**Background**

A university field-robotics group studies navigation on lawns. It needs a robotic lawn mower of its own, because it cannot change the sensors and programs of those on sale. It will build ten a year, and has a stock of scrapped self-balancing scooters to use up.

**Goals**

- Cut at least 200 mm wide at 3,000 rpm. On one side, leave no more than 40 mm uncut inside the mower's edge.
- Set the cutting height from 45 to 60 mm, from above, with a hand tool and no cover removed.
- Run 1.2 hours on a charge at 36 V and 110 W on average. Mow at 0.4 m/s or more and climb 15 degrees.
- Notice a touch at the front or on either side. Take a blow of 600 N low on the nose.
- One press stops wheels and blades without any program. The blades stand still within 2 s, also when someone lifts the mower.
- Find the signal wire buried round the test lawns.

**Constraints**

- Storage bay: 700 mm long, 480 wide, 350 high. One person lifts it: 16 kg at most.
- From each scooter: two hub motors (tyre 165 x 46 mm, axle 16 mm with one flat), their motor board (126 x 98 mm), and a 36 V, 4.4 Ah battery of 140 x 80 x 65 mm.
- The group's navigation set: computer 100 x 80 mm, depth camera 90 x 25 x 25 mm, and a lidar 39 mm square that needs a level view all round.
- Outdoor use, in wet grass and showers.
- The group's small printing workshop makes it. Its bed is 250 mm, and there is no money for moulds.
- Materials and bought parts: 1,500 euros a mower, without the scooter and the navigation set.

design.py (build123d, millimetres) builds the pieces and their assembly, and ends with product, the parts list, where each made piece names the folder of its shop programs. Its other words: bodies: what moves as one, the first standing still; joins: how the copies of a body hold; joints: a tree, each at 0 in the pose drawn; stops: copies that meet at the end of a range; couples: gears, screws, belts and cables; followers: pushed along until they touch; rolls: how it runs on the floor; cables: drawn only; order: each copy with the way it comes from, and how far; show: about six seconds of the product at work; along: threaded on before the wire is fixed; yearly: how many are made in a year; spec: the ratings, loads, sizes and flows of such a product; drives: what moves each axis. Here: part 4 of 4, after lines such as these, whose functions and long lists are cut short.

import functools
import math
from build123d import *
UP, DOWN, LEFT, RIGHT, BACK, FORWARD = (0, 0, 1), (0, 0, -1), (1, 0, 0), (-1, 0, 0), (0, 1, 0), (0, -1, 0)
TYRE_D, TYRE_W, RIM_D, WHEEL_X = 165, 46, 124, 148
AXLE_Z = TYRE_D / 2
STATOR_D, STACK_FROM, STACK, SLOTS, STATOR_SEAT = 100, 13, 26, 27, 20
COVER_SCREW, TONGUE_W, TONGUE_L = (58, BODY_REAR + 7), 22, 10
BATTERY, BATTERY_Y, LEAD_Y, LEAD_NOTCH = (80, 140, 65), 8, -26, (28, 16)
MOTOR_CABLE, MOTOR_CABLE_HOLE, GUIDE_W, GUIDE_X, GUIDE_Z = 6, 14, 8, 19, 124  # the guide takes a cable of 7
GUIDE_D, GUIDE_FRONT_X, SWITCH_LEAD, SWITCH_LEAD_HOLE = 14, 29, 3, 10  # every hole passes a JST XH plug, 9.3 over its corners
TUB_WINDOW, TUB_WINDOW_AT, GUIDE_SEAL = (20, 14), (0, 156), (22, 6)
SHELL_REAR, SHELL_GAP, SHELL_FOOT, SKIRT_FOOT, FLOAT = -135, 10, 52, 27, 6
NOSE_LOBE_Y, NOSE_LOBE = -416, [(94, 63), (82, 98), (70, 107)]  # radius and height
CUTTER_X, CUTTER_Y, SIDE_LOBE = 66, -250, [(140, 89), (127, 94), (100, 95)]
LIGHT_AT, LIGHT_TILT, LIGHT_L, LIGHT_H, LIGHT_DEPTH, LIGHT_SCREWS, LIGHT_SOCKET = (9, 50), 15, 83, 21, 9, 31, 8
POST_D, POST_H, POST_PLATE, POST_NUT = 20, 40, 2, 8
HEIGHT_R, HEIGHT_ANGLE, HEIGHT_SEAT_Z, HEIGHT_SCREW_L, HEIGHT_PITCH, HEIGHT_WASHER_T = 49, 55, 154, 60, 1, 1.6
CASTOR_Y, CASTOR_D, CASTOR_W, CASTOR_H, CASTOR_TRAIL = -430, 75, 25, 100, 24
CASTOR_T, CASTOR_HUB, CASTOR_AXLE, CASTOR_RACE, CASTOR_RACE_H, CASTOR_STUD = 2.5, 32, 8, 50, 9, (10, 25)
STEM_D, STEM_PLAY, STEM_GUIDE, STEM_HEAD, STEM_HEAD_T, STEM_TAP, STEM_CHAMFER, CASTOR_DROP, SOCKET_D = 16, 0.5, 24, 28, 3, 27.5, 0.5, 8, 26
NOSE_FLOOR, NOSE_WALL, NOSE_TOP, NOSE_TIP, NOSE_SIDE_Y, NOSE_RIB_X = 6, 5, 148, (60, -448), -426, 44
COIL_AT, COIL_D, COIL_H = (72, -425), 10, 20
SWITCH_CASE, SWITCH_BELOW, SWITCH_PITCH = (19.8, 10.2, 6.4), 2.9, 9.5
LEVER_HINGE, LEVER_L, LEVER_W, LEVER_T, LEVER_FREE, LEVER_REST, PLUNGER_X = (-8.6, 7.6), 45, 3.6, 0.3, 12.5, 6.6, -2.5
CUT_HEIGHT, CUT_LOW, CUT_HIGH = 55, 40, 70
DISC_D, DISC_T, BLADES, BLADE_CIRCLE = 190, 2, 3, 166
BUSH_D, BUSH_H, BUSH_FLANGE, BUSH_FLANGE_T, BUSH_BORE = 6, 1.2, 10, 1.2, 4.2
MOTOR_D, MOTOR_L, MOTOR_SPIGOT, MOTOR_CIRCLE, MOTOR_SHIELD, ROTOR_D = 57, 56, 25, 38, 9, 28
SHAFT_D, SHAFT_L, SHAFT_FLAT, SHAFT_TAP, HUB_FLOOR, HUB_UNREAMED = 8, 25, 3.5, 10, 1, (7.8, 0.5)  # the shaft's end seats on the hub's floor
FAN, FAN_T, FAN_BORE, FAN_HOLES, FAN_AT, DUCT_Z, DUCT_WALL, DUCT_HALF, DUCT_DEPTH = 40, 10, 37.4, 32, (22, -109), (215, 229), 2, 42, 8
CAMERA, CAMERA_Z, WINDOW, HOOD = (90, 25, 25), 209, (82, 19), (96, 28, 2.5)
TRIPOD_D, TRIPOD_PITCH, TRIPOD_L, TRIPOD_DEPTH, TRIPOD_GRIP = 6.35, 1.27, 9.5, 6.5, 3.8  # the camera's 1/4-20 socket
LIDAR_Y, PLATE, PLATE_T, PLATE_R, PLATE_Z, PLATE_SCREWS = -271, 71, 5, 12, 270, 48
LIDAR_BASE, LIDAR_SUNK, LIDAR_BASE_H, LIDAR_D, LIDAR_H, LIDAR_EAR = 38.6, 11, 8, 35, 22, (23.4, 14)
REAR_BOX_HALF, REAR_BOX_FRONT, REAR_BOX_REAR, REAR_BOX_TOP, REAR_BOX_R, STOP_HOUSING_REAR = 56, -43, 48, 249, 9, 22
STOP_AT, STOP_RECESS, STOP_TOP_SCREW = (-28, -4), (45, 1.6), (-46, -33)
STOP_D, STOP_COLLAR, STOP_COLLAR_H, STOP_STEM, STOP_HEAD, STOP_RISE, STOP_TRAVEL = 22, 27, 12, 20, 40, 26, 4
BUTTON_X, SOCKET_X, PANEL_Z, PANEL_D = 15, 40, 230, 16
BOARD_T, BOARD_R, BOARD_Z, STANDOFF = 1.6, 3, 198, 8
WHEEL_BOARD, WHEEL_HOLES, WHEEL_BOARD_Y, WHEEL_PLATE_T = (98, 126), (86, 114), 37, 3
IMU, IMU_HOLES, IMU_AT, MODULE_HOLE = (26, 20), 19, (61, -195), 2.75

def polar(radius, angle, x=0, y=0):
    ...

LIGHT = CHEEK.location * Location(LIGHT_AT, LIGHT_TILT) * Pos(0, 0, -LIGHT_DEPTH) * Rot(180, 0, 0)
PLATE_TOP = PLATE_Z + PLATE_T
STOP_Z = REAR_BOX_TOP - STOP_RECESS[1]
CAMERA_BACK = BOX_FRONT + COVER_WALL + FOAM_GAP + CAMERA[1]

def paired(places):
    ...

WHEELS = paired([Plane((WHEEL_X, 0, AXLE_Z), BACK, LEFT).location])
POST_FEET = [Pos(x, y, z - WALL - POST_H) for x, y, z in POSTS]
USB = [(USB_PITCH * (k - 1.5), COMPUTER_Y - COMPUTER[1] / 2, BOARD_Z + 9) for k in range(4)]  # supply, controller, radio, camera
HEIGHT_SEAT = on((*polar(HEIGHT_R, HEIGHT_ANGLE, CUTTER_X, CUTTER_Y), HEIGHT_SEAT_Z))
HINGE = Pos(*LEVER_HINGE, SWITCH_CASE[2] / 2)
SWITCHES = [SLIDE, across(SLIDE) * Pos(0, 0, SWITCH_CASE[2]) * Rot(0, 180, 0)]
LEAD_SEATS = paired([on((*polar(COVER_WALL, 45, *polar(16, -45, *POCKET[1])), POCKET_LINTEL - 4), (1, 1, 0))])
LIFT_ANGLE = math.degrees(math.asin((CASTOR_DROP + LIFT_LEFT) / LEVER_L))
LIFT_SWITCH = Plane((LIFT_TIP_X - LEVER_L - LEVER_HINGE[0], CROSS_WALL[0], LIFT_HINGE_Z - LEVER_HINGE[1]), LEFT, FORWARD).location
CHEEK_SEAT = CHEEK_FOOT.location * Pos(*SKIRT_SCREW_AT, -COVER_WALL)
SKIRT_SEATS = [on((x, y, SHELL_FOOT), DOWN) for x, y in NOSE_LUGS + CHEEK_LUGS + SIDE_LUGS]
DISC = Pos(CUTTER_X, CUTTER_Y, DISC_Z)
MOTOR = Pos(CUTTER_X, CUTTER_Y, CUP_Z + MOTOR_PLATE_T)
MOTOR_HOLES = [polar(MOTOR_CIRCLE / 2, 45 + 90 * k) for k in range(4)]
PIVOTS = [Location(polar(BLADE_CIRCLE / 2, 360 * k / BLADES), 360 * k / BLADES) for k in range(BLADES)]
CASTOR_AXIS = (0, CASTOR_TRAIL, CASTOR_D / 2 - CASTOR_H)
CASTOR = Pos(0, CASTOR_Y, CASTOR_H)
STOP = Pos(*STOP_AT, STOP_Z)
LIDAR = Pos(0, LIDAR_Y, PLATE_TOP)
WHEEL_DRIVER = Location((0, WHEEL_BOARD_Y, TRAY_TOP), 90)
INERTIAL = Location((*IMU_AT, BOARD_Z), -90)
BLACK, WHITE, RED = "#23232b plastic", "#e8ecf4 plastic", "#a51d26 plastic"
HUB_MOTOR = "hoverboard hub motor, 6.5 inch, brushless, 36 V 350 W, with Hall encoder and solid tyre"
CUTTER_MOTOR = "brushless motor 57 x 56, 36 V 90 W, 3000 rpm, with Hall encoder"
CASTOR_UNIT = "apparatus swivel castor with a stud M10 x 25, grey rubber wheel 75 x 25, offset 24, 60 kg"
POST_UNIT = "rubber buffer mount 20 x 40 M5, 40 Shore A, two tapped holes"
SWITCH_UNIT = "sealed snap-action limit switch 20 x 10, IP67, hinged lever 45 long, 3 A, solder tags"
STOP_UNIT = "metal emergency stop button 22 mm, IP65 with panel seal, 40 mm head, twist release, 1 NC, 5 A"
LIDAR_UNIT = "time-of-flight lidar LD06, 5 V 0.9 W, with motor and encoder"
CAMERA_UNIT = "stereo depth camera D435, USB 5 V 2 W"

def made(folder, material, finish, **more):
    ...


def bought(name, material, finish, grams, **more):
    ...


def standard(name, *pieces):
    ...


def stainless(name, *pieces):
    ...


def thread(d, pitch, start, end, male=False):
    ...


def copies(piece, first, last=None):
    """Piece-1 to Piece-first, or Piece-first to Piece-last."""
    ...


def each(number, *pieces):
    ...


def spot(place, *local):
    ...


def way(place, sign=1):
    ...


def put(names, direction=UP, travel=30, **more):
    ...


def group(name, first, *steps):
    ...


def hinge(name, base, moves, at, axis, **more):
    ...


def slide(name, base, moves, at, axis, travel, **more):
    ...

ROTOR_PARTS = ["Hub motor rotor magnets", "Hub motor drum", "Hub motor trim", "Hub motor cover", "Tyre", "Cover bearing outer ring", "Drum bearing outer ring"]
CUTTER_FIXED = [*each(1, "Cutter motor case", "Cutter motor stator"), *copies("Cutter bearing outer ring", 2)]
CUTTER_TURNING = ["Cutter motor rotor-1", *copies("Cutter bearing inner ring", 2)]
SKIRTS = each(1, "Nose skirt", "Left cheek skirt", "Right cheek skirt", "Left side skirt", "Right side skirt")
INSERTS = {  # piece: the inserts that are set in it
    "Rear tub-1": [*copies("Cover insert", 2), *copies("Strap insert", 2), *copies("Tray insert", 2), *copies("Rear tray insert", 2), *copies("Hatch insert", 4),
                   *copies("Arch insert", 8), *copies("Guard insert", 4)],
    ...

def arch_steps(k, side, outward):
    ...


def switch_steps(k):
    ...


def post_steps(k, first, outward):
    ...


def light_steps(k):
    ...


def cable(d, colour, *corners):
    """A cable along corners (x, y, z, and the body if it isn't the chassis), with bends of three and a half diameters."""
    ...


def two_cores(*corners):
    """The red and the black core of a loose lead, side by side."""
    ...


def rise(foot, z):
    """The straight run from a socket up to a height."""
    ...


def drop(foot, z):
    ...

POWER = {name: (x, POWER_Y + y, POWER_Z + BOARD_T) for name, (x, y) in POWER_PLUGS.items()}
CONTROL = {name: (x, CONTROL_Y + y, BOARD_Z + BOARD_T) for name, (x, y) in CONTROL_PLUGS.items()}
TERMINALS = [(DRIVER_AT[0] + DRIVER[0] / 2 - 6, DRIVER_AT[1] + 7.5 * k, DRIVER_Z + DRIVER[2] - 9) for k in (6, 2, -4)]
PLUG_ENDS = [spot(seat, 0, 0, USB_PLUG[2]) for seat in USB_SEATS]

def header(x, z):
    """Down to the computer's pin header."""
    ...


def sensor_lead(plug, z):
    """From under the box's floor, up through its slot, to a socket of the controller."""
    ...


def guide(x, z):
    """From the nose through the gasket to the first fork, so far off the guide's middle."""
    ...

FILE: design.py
def side_cables(k, name, side):
    light, switch, hole = paired([LIGHT])[k], SWITCHES[k], LEAD_SEATS[k]
    x, low, lamp, loop = 1.55 * side, GUIDE_Z - 1.5, POWER[f"{name} light"], 110 + 2.5 * side
    return [
        cable(MOTOR_CABLE, "black", (side * (WHEEL_X + STACK_FROM - 4), 0, AXLE_Z), (side * 46, 0, AXLE_Z), (side * 56, 26, 102), (side * 67.5, 20, 124), (side * 67.5, 20, 178),
              *drop(spot(WHEEL_DRIVER, -side * 22, 0, 17.5), 178)),
        *two_cores(spot(switch, 0.8, -SWITCH_BELOW - 4, SWITCH_CASE[2] / 2 + 1.6 * side), spot(hole, 0, 0, -10), spot(hole, 0, 0, 16), *sensor_lead(f"{name} bump", hole.position.Z)),
        cable(3, "grey", *rise((side * COIL_AT[0], COIL_AT[1], CASTOR_H + NOSE_FLOOR + COIL_H), 138), (GUIDE_FRONT_X + x, -421 - side, 138), *guide(x, 1.55),
              (GUIDE_X + x, -303 + 3 * side, GUIDE_Z + 1.55), (-10, -289 + 3 * side, 150), *sensor_lead(f"{name} coil", 150)),
        *two_cores(*rise(lamp, 162 - 2 * side), (65.5, -71 - 2 * side, 162 - 2 * side), (65.5, -71 - 2 * side, low), (GUIDE_X + 1.7 * x, -71 - 2 * side, low), *guide(1.7 * x, -1.5)[::-1],
                   (GUIDE_FRONT_X + 1.7 * x, -432, 130), (GUIDE_FRONT_X + 1.7 * x, -454, loop), (15 - side * 45, -454, loop), (15 - side * 45, -466, loop), (side * 50, -466, loop),
                   (*spot(light, 0, 0, LIGHT_SOCKET + 9), "shell"), (*spot(light, 0, 0, LIGHT_SOCKET), "shell")),
    ]


CABLES = [  # the leads of the rear cover and of the shell lie in loops, so that each is plugged in with its cover held clear
    cable(6, "red", (-BATTERY[0] / 2, LEAD_Y, 85), (-67.5, LEAD_Y, 85), (-67.5, LEAD_Y, 176), *drop(POWER["battery"], 176)),
    cable(6, "red", *rise(POWER["wheels"], 188), *drop(spot(WHEEL_DRIVER, 8, 10 - WHEEL_BOARD[1] / 2, 19.5), 188)),
    cable(5, "red", *rise(POWER["cutter"], 170), (0, -86, 170), (0, -112, TUB_WINDOW_AT[1] - 1), (0, -150, TUB_WINDOW_AT[1] - 1), *drop(TERMINALS[0], TUB_WINDOW_AT[1] - 1)),
    cable(5, "black", (*spot(MOTOR, 0, 0, MOTOR_L), "motor cup"), (CUTTER_X, CUTTER_Y, 165, "motor cup"), (52, -305, 160), *drop(TERMINALS[2], 160)),
    cable(4, "grey", *rise(TERMINALS[1], 146), *sensor_lead("cutter", 146)),
    cable(3, "grey", spot(LIFT_SWITCH, 0.8, -SWITCH_BELOW - 3, 4.8), spot(LIFT_SWITCH, 0.8, -SWITCH_BELOW - 3, 16), spot(LIFT_SWITCH, 0.8, 20, 16), (-45, -424, 138), (GUIDE_FRONT_X, -424, 138),
          *guide(0, -1.2), (GUIDE_X, -310, GUIDE_Z - 1.2), (-10, -300, 142), *sensor_lead("lift", 142)),
    cable(3, "yellow", (*STOP_AT, STOP_Z - 36), (*STOP_AT, 198), (STOP_AT[0], 72, 198), (-52, 72, 198), (-52, 10, 194), *drop(POWER["stop"], 192)),
    cable(3, "black", (BUTTON_X, REAR_BOX_REAR - 32, PANEL_Z), (22, 1, PANEL_Z), (22, 1, 192), (10, 74, 192), (-14, 74, 190), (-14, 20, 186), *drop(POWER["button"], 186)),
    cable(4, "red", (SOCKET_X, REAR_BOX_REAR - 18, PANEL_Z), (32, 2, PANEL_Z), (32, 2, 199), (30, 72, 199), (60, 72, 199), (60, -48, 199), (-25, -50, 199), *drop(POWER["charge"], 168)),
    cable(4, "red", *rise(POWER["computer"], USB[0][2]), (-56, -135, USB[0][2]), (-56, -250, USB[0][2]), (USB[0][0], -250, USB[0][2]), USB[0]),
    cable(4, "grey", *rise(POWER["controller"], 237), (46, -140, 237), *drop(CONTROL["power"], 237)),
    cable(3, "blue", *rise(spot(WHEEL_DRIVER, -8, 10 - WHEEL_BOARD[1] / 2, 19.5), 169), (53, -8, 169), (12, -20, 178), (-13, -108, 178), (-13, -108, 220), *header(-19, 220)),
    cable(3, "blue", *rise(spot(INERTIAL, 0, 3 - IMU[1] / 2, BOARD_T + 6), 231), *header(25, 231)),
    cable(3, "black", *rise((0, LIDAR_Y + 10, PLATE_TOP - LIDAR_SUNK), 246), *header(-28, 240)),
    *[cable(1.4, colour, (FAN_AT[0] - FAN / 2, y, 211), (x, y, 211), *header(x, 211)) for colour, x, y in (("red", -9, -119), ("black", -6.5, -121))],
    cable(4, "black", (CAMERA[0] / 2, CAMERA_BACK - 12, CAMERA_Z), (57, CAMERA_BACK - 12, CAMERA_Z), (57, -258, USB[3][2]), (USB[3][0], -258, USB[3][2]), PLUG_ENDS[3]),
    cable(4, "blue", (*CONTROL["usb"][:2], BOARD_Z + 5), (CONTROL["usb"][0], -232, BOARD_Z + 5), (CONTROL["usb"][0], -232, 236), (USB[1][0], -260, 236), (USB[1][0], -260, USB[1][2]), PLUG_ENDS[1]),
    *side_cables(0, "left", 1),
    *side_cables(1, "right", -1),
]
CUT_RANGE = [CUT_LOW - CUT_HEIGHT, CUT_HIGH - CUT_HEIGHT]
CHEEK_OUT = [way(seat) for seat in paired([CHEEK_SEAT])]

product = {
    "name": "Robotic lawn mower",
    "yearly": 10,
    "pieces": {
        "Rear tub": made("rear_tub", "PETG", BLACK),
        "Rear cover": made("rear_cover", "PETG", BLACK),
        "Left wheel arch": made("wheel_arch_left", "PETG", BLACK),
        "Right wheel arch": made("wheel_arch_right", "PETG", BLACK),
        "Cutter tub": made("cutter_tub", "PETG", BLACK),
        "Nose frame": made("nose_frame", "PETG", BLACK),
        "Motor cup": made("motor_cup", "ASA", BLACK),
        "Switch slide": made("switch_slide", "PETG", BLACK),
        "Post bracket": made("post_bracket", "PETG", BLACK),
        "Left shell": made("shell_left", "PA12", WHITE),
        "Right shell": made("shell_right", "PA12", WHITE),
        "Bump wedge": made("bump_wedge", "PETG", WHITE),
        "Nose skirt": made("nose_skirt", "PETG", RED),
        "Left cheek skirt": made("cheek_skirt_left", "PETG", RED),
        "Right cheek skirt": made("cheek_skirt_right", "PETG", RED),
        "Left side skirt": made("side_skirt_left", "PETG", RED),
        "Right side skirt": made("side_skirt_right", "PETG", RED),
        # Box and lid are sintered white and dyed red, which their programs leave out
        "Electronics box": made("electronics_box", "PA12", RED),
        "Lid": made("lid", "PA12", RED),
        "Lidar plate": made("lidar_plate", "PETG", BLACK),
        "Rear box": made("rear_box", "PETG", WHITE),
        "Stop housing": made("stop_housing", "PETG", WHITE),
        "Axle block": made("axle_block", "aluminium 6061-T6", "aluminium"),
        "Axle cap": made("axle_cap", "mild steel S235", "zinc steel"),
        "Cutter hub": made("cutter_hub", "aluminium 6061-T6", "aluminium"),
        "Motor plate": made("motor_plate", "aluminium 5052-H32", "aluminium"),
        "Blade guard": made("blade_guard", "aluminium 5052-H32", "aluminium"),
        "Castor stem": made("castor_stem", "stainless steel 303", "stainless steel"),
        "Cutter disc": made("cutter_disc", "aluminium 5052-H32", "aluminium"),
        "Blade": made("blade", "stainless steel 420", "stainless steel"),
        "Blade bush": made("blade_bush", "stainless steel 303", "stainless steel"),
        "Battery strap": made("battery_strap", "aluminium 5052-H32", "aluminium"),
        "Battery pad": made("battery_pad", "foam", "black"),
        "Battery hatch": made("battery_hatch", "aluminium 5052-H32", "aluminium"),
        "Lidar gasket": made("lidar_gasket", "foam", "black"),
        "Camera gasket": made("camera_gasket", "foam", "black"),
        "Guide gasket": made("guide_gasket", "foam", "black"),
        "Rim gasket": made("rim_gasket", "foam", "black"),
        "Lid gasket": made("lid_gasket", "foam", "black"),
        "Hatch gasket": made("hatch_gasket", "foam", "black"),
        "Cover gasket": made("cover_gasket", "foam", "black"),
        "Rear box gasket": made("rear_box_gasket", "foam", "black"),
        "Board tray": made("board_tray", "aluminium 5052-H32", "aluminium"),
        "Power board": made("power_board", "FR4", "green"),
        "Controller board": made("controller_board", "FR4", "green"),
        "Hub motor axle": bought(HUB_MOTOR, "steel", "blackened steel", 150),

        "Hub motor stator": bought(HUB_MOTOR, "electrical steel", "steel", 720),
        "Hub motor winding": bought(HUB_MOTOR, "copper", "copper", 280),
        "Hub motor Hall encoder": bought(HUB_MOTOR, "FR4", "green", 4),
        "Hub motor rotor magnets": bought(HUB_MOTOR, "steel", "nickel", 360),
        "Hub motor drum": bought(HUB_MOTOR, "aluminium", "aluminium", 420),
        "Hub motor trim": bought(HUB_MOTOR, "ABS", "black plastic", 10),
        "Hub motor cover": bought(HUB_MOTOR, "aluminium", "aluminium", 130),
        "Tyre": bought(HUB_MOTOR, "rubber", "black rubber", 450),
        "Cover bearing inner ring": bought(HUB_MOTOR, "bearing steel", "steel", 12),
        "Cover bearing outer ring": bought(HUB_MOTOR, "bearing steel", "steel", 27),
        "Drum bearing inner ring": bought(HUB_MOTOR, "bearing steel", "steel", 9),
        "Drum bearing outer ring": bought(HUB_MOTOR, "bearing steel", "steel", 21),
        "Cutter motor case": bought(CUTTER_MOTOR, "aluminium", "black paint", 150, threads=[thread(4, 0.7, (x, y, 0), (x, y, MOTOR_SHIELD - 1)) for x, y in MOTOR_HOLES]),
        "Cutter motor stator": bought(CUTTER_MOTOR, "electrical steel", "copper", 330),
        "Cutter motor rotor": bought(CUTTER_MOTOR, "steel", "steel", 160, threads=[thread(4, 0.7, (0, 0, -SHAFT_L), (0, 0, SHAFT_TAP - SHAFT_L))]),
        "Cutter bearing inner ring": bought(CUTTER_MOTOR, "bearing steel", "steel", 4),
        "Cutter bearing outer ring": bought(CUTTER_MOTOR, "bearing steel", "steel", 8),
        "Castor head": bought(CASTOR_UNIT, "zinc steel", "zinc steel", 80, threads=[thread(CASTOR_STUD[0], 1.5, (0, 0, 0), (0, 0, CASTOR_STUD[1]), True)]),
        "Castor fork": bought(CASTOR_UNIT, "zinc steel", "zinc steel", 194),
        "Castor wheel": bought(CASTOR_UNIT, "rubber", "grey", 92),
        "Post foot": bought(POST_UNIT, "zinc steel", "zinc steel", 6, threads=[thread(5, 0.8, (0, 0, 0), (0, 0, POST_NUT))]),
        "Post rubber": bought(POST_UNIT, "rubber", "black rubber", 12, flexible=True),
        "Post head": bought(POST_UNIT, "zinc steel", "zinc steel", 6, threads=[thread(5, 0.8, (0, 0, 0), (0, 0, POST_NUT))]),
        "Bump switch": bought(SWITCH_UNIT, "PBT", "black plastic", 1.6),
        "Bump switch lever": bought(SWITCH_UNIT, "stainless steel 301", "stainless steel", 0.4),
        "Lift switch": bought(SWITCH_UNIT, "PBT", "black plastic", 1.6),
        "Lift switch lever": bought(SWITCH_UNIT, "stainless steel 301", "stainless steel", 0.4),
        "Emergency stop body": bought(STOP_UNIT, "stainless steel 304", "chrome", 40, threads=[thread(STOP_D, 1, (0, 0, 0), (0, 0, -18), True)]),
        "Emergency stop head": bought(STOP_UNIT, "aluminium", "#d8242c paint", 18),
        "Emergency stop nut": bought("panel nut M22x1", "brass", "nickel", 4, threads=[thread(STOP_D, 1, (0, 0, 0), (0, 0, 3))]),
        "Power button": bought("panel push button 16 mm, latching, flush, 3 A", "stainless steel 304", "stainless steel", 16, threads=[thread(PANEL_D, 1, (0, 0, 0), (0, 0, -15), True)]),
        "Charge socket": bought("hoverboard charge socket 16 mm, 3 pins, 42 V 2 A", "zinc", "nickel", 12, threads=[thread(PANEL_D, 1, (0, 0, 0), (0, 0, -12), True)]),
        "Panel nut": bought("panel nut M16x1", "brass", "nickel", 2.4, threads=[thread(PANEL_D, 1, (0, 0, 0), (0, 0, 3))]),
        "Lidar base": bought(LIDAR_UNIT, "PC", "black plastic", 24),
        "Lidar window": bought(LIDAR_UNIT, "PC", "black plastic", 4),
        "Lidar rotor": bought(LIDAR_UNIT, "PC", "dark grey plastic", 14),
        "Depth camera": bought(CAMERA_UNIT, "aluminium", "aluminium", 68,
                               threads=[thread(TRIPOD_D, TRIPOD_PITCH, (0, -CAMERA[1] / 2, -CAMERA[2] / 2), (0, -CAMERA[1] / 2, TRIPOD_DEPTH - CAMERA[2] / 2))]),
        "Camera screw": bought("button head screw 1/4-20 UNC x 3/8", "stainless steel 304", "stainless steel", 4, threads=[thread(TRIPOD_D, TRIPOD_PITCH, (0, 0, 0), (0, 0, -TRIPOD_L), True)]),
        "Camera window": bought(CAMERA_UNIT, "glass", "#2f6fd0 plastic", 4),
        "Headlight": bought("hoverboard LED light board with lens, 12 V 0.5 W", "PC", "#2b6f9e plastic", 14),
        "Boundary coil": bought("boundary sensor coil on ferrite, 100 mH", "ferrite", "black plastic", 6),
        "Battery": bought("lithium-ion battery 10S2P 18650, 36 V 4.4 Ah, with protection board and thermistor", "PVC", "#2a62c4 plastic", 1050),
        "Wheel driver board": bought("hoverboard main board, dual motor driver 42 V 2 x 15 A, on heat plate", "aluminium", "green", 220),
        "Cutter driver": bought("brushless motor driver BLD-300B, 24 to 56 V 15 A, with heat sink", "aluminium", "black paint", 330),
        "Computer": bought("Jetson Nano single-board computer with heat sink, 5 V 10 W", "FR4", "dark grey", 140),
        "Inertial unit": bought("inertial unit BNO055 breakout, 5 V 0.06 W", "FR4", "blue", 3),
        "Grommet": bought("slit cable grommet for a hole of 14 in a wall of 4, bore 6", "rubber EPDM", "black rubber", 1.4),
        "Height screw": bought("socket cap screw M6 x 60, threaded up to its head", "stainless steel 304", "stainless steel", 14,
                               threads=[thread(6, HEIGHT_PITCH, (0, 0, -2), (0, 0, -HEIGHT_SCREW_L), True)]),
        "Switch grommet": bought("slit cable grommet for a hole of 10 in a wall of 3, bore 3", "rubber EPDM", "black rubber", 0.7),
        "Access plug": bought("blanking grommet for a hole of 10 in a wall of 4", "rubber EPDM", "black rubber", 0.8),
        "Lid sealing washer": bought("nylon sealing washer 3.1 x 6 x 0.8", "PA6", "white plastic", 0.02),
        "Fan": bought("axial fan 40 x 40 x 10, 5 V 0.9 W, 11 m3/h", "PBT", "black plastic", 14),
        "USB plug": bought("USB-A plug, moulded on its lead", "PVC", "black plastic", 6),
        "Radio stick": bought("Wi-Fi and Bluetooth USB stick, 5 V 0.5 W", "ABS", "black plastic", 2),
        **standard("INSERT M6x12.7", "Height stop insert"),
        **standard("INSERT M5x7", "Arch insert", "Tub insert", "Nose insert", "Block insert", "Bracket insert"),
        **standard("INSERT M4x6", "Cover insert", "Driver insert", "Strap insert", "Tray insert", "Box insert", "Hatch insert", "Guard insert"),
        **standard("INSERT M3x5.7", "Stop housing insert", "Lid insert", "Plate insert", "Seam insert", "Cheek insert", "Rear tray insert", "Cup insert", "Slide insert"),
        # Every machine screw in an insert or a post has a nylon patch, which a standard name can't say
        **stainless("ISO4762 M6x20", "Height stop screw"),
        **stainless("ISO4762 M5x12", "Arch screw", "Upper tub screw", "Nose screw", "Bracket screw", "Post screw"),
        **stainless("ISO4762 M5x16", "Block screw", "Lower tub screw"),
        **stainless("ISO4762 M4x8", "Strap screw", "Tray screw"),
        **stainless("ISO4762 M4x10", "Driver screw", "Motor screw with nylon patch"),
        **stainless("ISO4762 M4x12", "Cover screw", "Box screw"),
        **stainless("ISO4762 M3x8", "Power board screw", "Wheel board screw", "Plate screw"),
        **stainless("ISO4762 M3x10", "Lid screw", "Seam screw", "Cup screw", "Rear tray screw"),
        **stainless("ISO4762 M3x12", "Stop housing screw", "Slide screw"),
        **stainless("ISO4017 M8x25", "Axle bolt with thread lock"),
        **stainless("ISO7380 M4x8", "Hatch screw", "Guard screw"),
        **stainless("ISO7380 M4x10", "Disc screw with thread lock", "Hub end screw with thread lock"),
        **stainless("ISO7380 M4x12", "Blade screw"),
        **stainless("ISO7045 M5x14", "Shell screw"),
        **stainless("ISO10642 M3x10", "Cheek screw"),
        **stainless("ISO4026 M4x8", "Hub set screw with thread lock"),
        **stainless("TAPPING 2.9x13", "Rear box screw", "Skirt screw"),
        **stainless("TAPPING 2.9x9.5", "Wedge screw"),
        **stainless("TAPPING 2.9x8", "Board screw", "Light screw"),
        **stainless("TAPPING 4.2x19", "Fan screw"),
        **stainless("TAPPING 2.2x13", "Switch screw", "Lift switch screw"),
        **stainless("TAPPING 2.2x6.5", "Module screw"),
        "Lidar screw": {"bought": "TAPPING 2.2x6.5", "material": "stainless steel 304", "finish": "blackened steel"},
        **stainless("ISO10511 M4", "Blade nut"),
        **stainless("ISO7040 M6", "Height nut", "Height screw collar nut"),
        **stainless("ISO4035 M5", "Shell nut"),
        **stainless("ISO7089 M6", "Height washer"),
        **stainless("ISO7089 M3", "Slide washer"),
        **stainless("ISO7089 M5", "Shell washer"),
        **standard("STANDOFF M3x8", "Tray standoff"),
        **standard("CLINCH M3", "Tray nut"),
    },
    "bodies": {
        "chassis": ["Rear tub-1"],
        "left wheel": each(1, *ROTOR_PARTS),
        "right wheel": each(2, *ROTOR_PARTS),
        "castor stem": each(1, "Castor stem", "Castor head"),
        "castor fork": ["Castor fork-1"],
        "castor wheel": ["Castor wheel-1"],
        "height screw": each(1, "Height screw", "Height screw collar nut"),
        "motor cup": [*each(1, "Motor cup", "Motor plate", "Height nut"), *CUTTER_FIXED, *copies("Cup insert", 4), *copies("Cup screw", 4), *copies("Motor screw with nylon patch", 4)],
        "cutter": [*CUTTER_TURNING, *each(1, "Cutter hub", "Hub set screw with thread lock", "Hub end screw with thread lock", "Cutter disc"), *copies("Disc screw with thread lock", 4),
                   *copies("Blade bush", BLADES), *copies("Blade screw", BLADES), *copies("Blade nut", BLADES)],
        **{f"blade {k}": [f"Blade-{k}"] for k in range(1, BLADES + 1)},
        "posts": copies("Post rubber", 4),
        "shell": [*each(1, "Left shell", "Right shell", "Bump wedge"), *SKIRTS, *copies("Post head", 4), *copies("Seam insert", 2), *copies("Seam screw", 2),
                  *copies("Wedge screw", 2), *copies("Headlight", 2), *copies("Light screw", 4), *copies("Skirt screw", 2 * len(SKIRT_SEATS)),
                  *copies("Cheek insert", 2), *copies("Cheek screw", 2), *copies("Shell washer", 4), *copies("Shell nut", 4), *copies("Shell screw", 4)],
        "left lever": ["Bump switch lever-1"],
        "right lever": ["Bump switch lever-2"],
        "lift lever": ["Lift switch lever-1"],
        "lidar rotor": ["Lidar rotor-1"],
        "stop head": ["Emergency stop head-1"],
    },
    "joins": [
        *[[insert, piece, "press"] for piece, inserts in INSERTS.items() for insert in inserts],  # the brass inserts are knurled and melted in
        *[[coil, "Nose frame-1", "glue"] for coil in copies("Boundary coil", 2)],
        ["Battery pad-1", "Battery strap-1", "glue"],
        ["Cover gasket-1", "Rear cover-1", "glue"],
        ["Camera gasket-1", "Electronics box-1", "glue"],
        ["Rim gasket-1", "Cutter tub-1", "glue"],
        ["Rim gasket-1", "Rear tub-1", "glue"],
        ["Lid gasket-1", "Lid-1", "glue"],
        ["Hatch gasket-1", "Rear tub-1", "glue"],
        *[[plug, "Computer-1", "press"] for plug in (*copies("USB plug", 2), "Radio stick-1")],  # the sockets' springs grip them
    ],
    "joints": [
        hinge("left wheel", "chassis", "left wheel", spot(WHEELS[0], 0, 0, TYRE_W / 2), LEFT),
        hinge("right wheel", "chassis", "right wheel", spot(WHEELS[1], 0, 0, TYRE_W / 2), LEFT),
        slide("castor drop", "chassis", "castor stem", spot(CASTOR), UP, [-CASTOR_DROP, 0], holds_by="load", lifted=True),  # the mower's weight keeps it home
        hinge("castor swivel", "castor stem", "castor fork", spot(CASTOR), UP),
        hinge("castor roll", "castor fork", "castor wheel", spot(CASTOR, *CASTOR_AXIS), LEFT),
        # A hex key of 5 turns the height screw from above, with the shell on; clockwise lifts the blades.
        hinge("height screw", "chassis", "height screw", spot(HEIGHT_SEAT), DOWN, range=[360 * at / HEIGHT_PITCH for at in CUT_RANGE], holds_by=["Height nut-1", "Height screw-1"]),
        slide("cutting height", "chassis", "motor cup", spot(MOTOR), UP, CUT_RANGE),
        hinge("cutter", "motor cup", "cutter", spot(MOTOR), UP),
        *[hinge(f"blade {k}", "cutter", f"blade {k}", spot(DISC * pivot, 0, 0, -BUSH_H / 2), UP) for k, pivot in enumerate(PIVOTS, 1)],
        # The shell floats in a plane on all four posts and can also turn a little
        slide("shell sideways", "chassis", "posts", spot(POST_FEET[0]), LEFT, [-FLOAT, FLOAT], flexes="Post rubber-1"),
        slide("shell lengthwise", "posts", "shell", spot(POST_FEET[0], 0, 0, POST_H), BACK, [-FLOAT, FLOAT], flexes="Post rubber-1"),
        *[hinge(f"{name} lever", "chassis", f"{name} lever", spot(place * HINGE), way(place, -1), range=[round(angle - LEVER_FREE, 1), round(angle, 1)])
          for name, place, angle in zip(("left", "right", "lift"), (*SWITCHES, LIFT_SWITCH), (LEVER_REST, LEVER_REST, LIFT_ANGLE))],
        hinge("lidar scan", "chassis", "lidar rotor", spot(LIDAR), UP),
        slide("stop button", "chassis", "stop head", spot(STOP, 0, 0, STOP_RISE), DOWN, [0, STOP_TRAVEL], holds_by=["Emergency stop body-1", "Emergency stop head-1"]),  # a twist releases it
    ],
    "stops": [
        *[{"joint": "cutting height", "at": at, "between": ["Motor cup-1", "Height stop screw-1"]} for at in CUT_RANGE],
        {"joint": "castor drop", "at": 0, "between": ["Castor head-1", "Nose frame-1"]},
        {"joint": "castor drop", "at": -CASTOR_DROP, "between": ["Castor stem-1", "Nose frame-1"]},
        {"joint": "shell sideways", "at": FLOAT, "between": ["Left shell-1", "Nose frame-1"]},
        {"joint": "shell sideways", "at": -FLOAT, "between": ["Right shell-1", "Nose frame-1"]},
        {"joint": "shell lengthwise", "at": FLOAT, "between": ["Left shell-1", "Cutter tub-1"]},
        {"joint": "shell lengthwise", "at": -FLOAT, "between": ["Left shell-1", "Nose frame-1"]},
    ],
    "couples": [{"follows": "cutting height", "drive": "height screw", "ratio": HEIGHT_PITCH / 360, "between": ["Height nut-1", "Height screw-1"]}],
    "followers": [
        *[{"joint": f"{side} lever", "between": [f"Bump switch lever-{k}", "Bump wedge-1"], "toward": -1} for k, side in enumerate(("left", "right"), 1)],
        {"joint": "lift lever", "between": ["Lift switch lever-1", "Castor stem-1"], "toward": -1},
    ],
    "drives": [  # the wheels' speed is the controller's limit for mowing; all motors are braked electrically only
        *[{"joint": f"{side} wheel", "by": each(k, "Hub motor stator", "Hub motor rotor magnets"), "rated": 4.3, "peak": 12, "speed": 360, "brake": False}
          for k, side in enumerate(("left", "right"), 1)],
        {"joint": "cutter", "by": each(1, "Cutter motor stator", "Cutter motor rotor"), "rated": 0.28, "peak": 0.8, "speed": 18000, "brake": False},
        {"joint": "lidar scan", "by": each(1, "Lidar base", "Lidar rotor"), "rated": 0.002, "peak": 0.005, "speed": 3600, "brake": False},
    ],
    "rolls": {"along": list(FORWARD), "wheels": [["left wheel", "Tyre-1"], ["right wheel", "Tyre-2"], ["castor roll", "Castor wheel-1"]]},
    "cables": CABLES,
    "order": [
        {"put": ["Rear tub-1"]},
        put("Grommet-1", LEFT, 10),
        put("Grommet-2", RIGHT, 10),
        put(copies("Cover insert", 2) + copies("Strap insert", 2) + copies("Tray insert", 2) + copies("Rear tray insert", 2), UP, 140),
        put([*copies("Hatch insert", 4), "Hatch gasket-1"], DOWN, 10),
        put(copies("Guard insert", 4), FORWARD),
        *arch_steps(1, "left", LEFT),
        *arch_steps(2, "right", RIGHT),
        put("Blade guard-1", FORWARD),
        put(copies("Guard screw", 4), FORWARD),
        group("cutter tub", "Cutter tub-1", put(copies("Tub insert", 4), BACK, 10), put(copies("Nose insert", 4), FORWARD, 10),
              put(copies("Driver insert", 4) + copies("Box insert", 4) + copies("Slide insert", 2), UP, 130),
              put([*copies("Bracket insert", 5, 6), "Height stop insert-1"], LEFT), put(copies("Bracket insert", 7, 8), RIGHT),
              put("Height washer-1", UP, 70), put("Height screw-1", UP, 130), put("Height screw collar nut-1", DOWN, 70)),
        put("@cutter tub", FORWARD, 40),
        put(copies("Lower tub screw", 2) + copies("Upper tub screw", 2), BACK, 240),
        put(copies("Access plug", 4), BACK, 10),
        group("nose", "Nose frame-1", put("Guide gasket-1", BACK, 10), put(copies("Bracket insert", 2), LEFT, 10), put(copies("Bracket insert", 3, 4), RIGHT, 10),
              put(each(1, "Lift switch", "Lift switch lever"), FORWARD), put(copies("Lift switch screw", 2), FORWARD),
              put("Castor stem-1", UP, 50), put(each(1, "Castor head", "Castor fork", "Castor wheel"), DOWN)),
        put("@nose", FORWARD, 30),
        put(copies("Nose screw", 4), FORWARD, 15),
        put(copies("Boundary coil", 2)),
        group("motor cup", "Motor cup-1", put(copies("Cup insert", 4), DOWN, 10), put("Height nut-1", (*polar(1, HEIGHT_ANGLE), 0), 15)),
        group("cutter motor", "Motor plate-1", put(CUTTER_FIXED + CUTTER_TURNING), put(copies("Motor screw with nylon patch", 4), DOWN),
              put("@motor cup", UP, 60), put(copies("Cup screw", 4), DOWN)),
        put("@cutter motor", DOWN, 80),
        put("Height stop screw-1", LEFT),
        put("Cutter hub-1", DOWN),
        put("Hub end screw with thread lock-1", DOWN),
        put("Hub set screw with thread lock-1", LEFT, 140),
        put("Cutter driver-1", UP, 130),
        put(copies("Driver screw", 4), UP, 130),
        *switch_steps(1), *switch_steps(2),
        *post_steps(1, 1, LEFT), *post_steps(2, 5, LEFT), *post_steps(3, 3, RIGHT), *post_steps(4, 7, RIGHT),
        group("right shell", "Right shell-1", put(copies("Seam insert", 2), DOWN, 10), put("Cheek insert-2", CHEEK_OUT[1], 10), *light_steps(2)),
        group("shell", "Left shell-1", put("Cheek insert-1", CHEEK_OUT[0], 10), *light_steps(1), put("@right shell", RIGHT), put(copies("Seam screw", 2), DOWN, 120),
              put("Bump wedge-1", DOWN, 140), put(copies("Wedge screw", 2), DOWN, 140), put(SKIRTS[1:3], DOWN), put(SKIRTS[:1] + SKIRTS[3:], DOWN),
              put(copies("Skirt screw", 2 * len(SKIRT_SEATS)), DOWN),
              put("Cheek screw-1", CHEEK_OUT[0], 15), put("Cheek screw-2", CHEEK_OUT[1], 15)),
        {"put": ["@shell"], "path": [[0, 0, 6], [0, -50, 0], [0, 0, 280]]},
        put(copies("Shell washer", 4)),
        *[step for k in (1, 2, 3, 4) for step in (group(f"shell screw {k}", f"Shell screw-{k}", put(f"Shell nut-{k}", DOWN)), put(f"@shell screw {k}"))],
        # The slides of the bump switches are set now, while their pocket is open.
        group("strap", "Battery strap-1", put("Battery pad-1", DOWN, 70)),
        put("@strap", UP, 140),
        put(copies("Strap screw", 2), UP, 140),
        group("tray", "Board tray-1", put(copies("Tray standoff", 4) + copies("Tray nut", 2), DOWN, 15), put("Wheel driver board-1"), put(copies("Wheel board screw", 2))),
        put("@tray", UP, 70),
        put(copies("Tray screw", 2) + copies("Rear tray screw", 2), UP, 70),
        put("Power board-1", UP, 60),
        put(copies("Power board screw", 4), UP, 60),
        put("Rim gasket-1"),
        group("stop", "Stop housing-1", put(each(1, "Emergency stop body", "Emergency stop head"), UP, 45), put("Emergency stop nut-1", DOWN, 40)),
        group("rear box", "Rear box-1", put(each(1, "Power button", "Charge socket"), BACK, 40), {"put": copies("Panel nut", 2), "path": [[0, -32, 0], [0, 0, -35]]}),
        group("electronics", "Electronics box-1", put(copies("Lid insert", 6)), {"put": ["Camera gasket-1"], "path": [[0, 8, 0], [0, 0, 45]]},
              put(each(1, "Depth camera", "Camera window"), UP, 45), put("Camera screw-1", DOWN, 20),
              {"put": ["Fan-1"], "path": [[0, -45, 0], [0, 0, 45]]}, put(copies("Fan screw", 4)),
              put(each(1, "Controller board", "Computer", "Inertial unit"), UP, 45), put(copies("Board screw", 4) + copies("Module screw", 6), UP, 50),
              {"put": [*copies("USB plug", 2), "Radio stick-1"], "path": [[0, -12, 0], [0, 0, 45]]}),
        put("@electronics", UP, 50),
        put(copies("Box screw", 4), UP, 60),
        group("lid", "Lid-1", put("Lid gasket-1", DOWN, 10), put(copies("Plate insert", 4)), put("Lidar gasket-1"), put("Lidar plate-1"), put(copies("Plate screw", 4)),
              put(each(1, "Lidar base", "Lidar window", "Lidar rotor")), put(copies("Lidar screw", 2))),
        put("@lid"),
        put(copies("Lid sealing washer", 6), UP, 45),
        put(copies("Lid screw", 6), UP, 45),
        put("Battery-1", DOWN, 80),
        put("Battery hatch-1", DOWN),
        put(copies("Hatch screw", 4), DOWN),
        group("rear cover", "Rear cover-1", put("Cover gasket-1", FORWARD), put("Stop housing insert-1"), put("Rear box gasket-1"), put("@rear box", UP, 45), put("@stop", UP, 45),
              put(copies("Rear box screw", 5), DOWN, 40), put("Stop housing screw-1", UP, 50)),
        {"put": ["@rear cover"], "path": [[0, TONGUE_L + 1, 0], [0, 0, 100]]},
        put(copies("Cover screw", 2), UP, 50),
        group("disc", "Cutter disc-1", put(copies("Blade", BLADES), DOWN), put(copies("Blade bush", BLADES), DOWN), put(copies("Blade screw", BLADES), DOWN), put(copies("Blade nut", BLADES))),
        put("@disc", DOWN, 50),
        put(copies("Disc screw with thread lock", 4), DOWN),
    ],
    "show": [
        {"move": {"height screw": 360 * CUT_RANGE[0] / HEIGHT_PITCH, "lidar scan": 720}, "seconds": 1},
        {"light": True, "seconds": 0.3},
        {"move": {"roll": 400, "cutter": 3600, "lidar scan": 2880}, "seconds": 2.2, "steady": True},
        {"move": {"shell lengthwise": FLOAT, "cutter": 4320}, "seconds": 0.4},
        {"move": {"shell lengthwise": 0, "castor swivel": 180, "roll": 340, "cutter": 5400}, "seconds": 0.8},
        {"move": {"roll": 150, "cutter": 7200, "lidar scan": 4320}, "seconds": 1.2, "steady": True},
        {"move": {"stop button": STOP_TRAVEL}, "seconds": 0.4},
    ],
    # Mass, power, run time and the blow on the shell at mowing speed are estimates.
    "spec": {"grams": 14000, "volts": 36, "watts": 110, "run_hours": 1.2, "use": "outdoor", "rpm": 3000,
             "loads": [{"on": "Left shell-1", "newtons": 600, "way": list(BACK), "at": [20, NOSE_LOBE_Y - NOSE_LOBE[0][0] + 2, SHELL_FOOT + 5]}]},
}
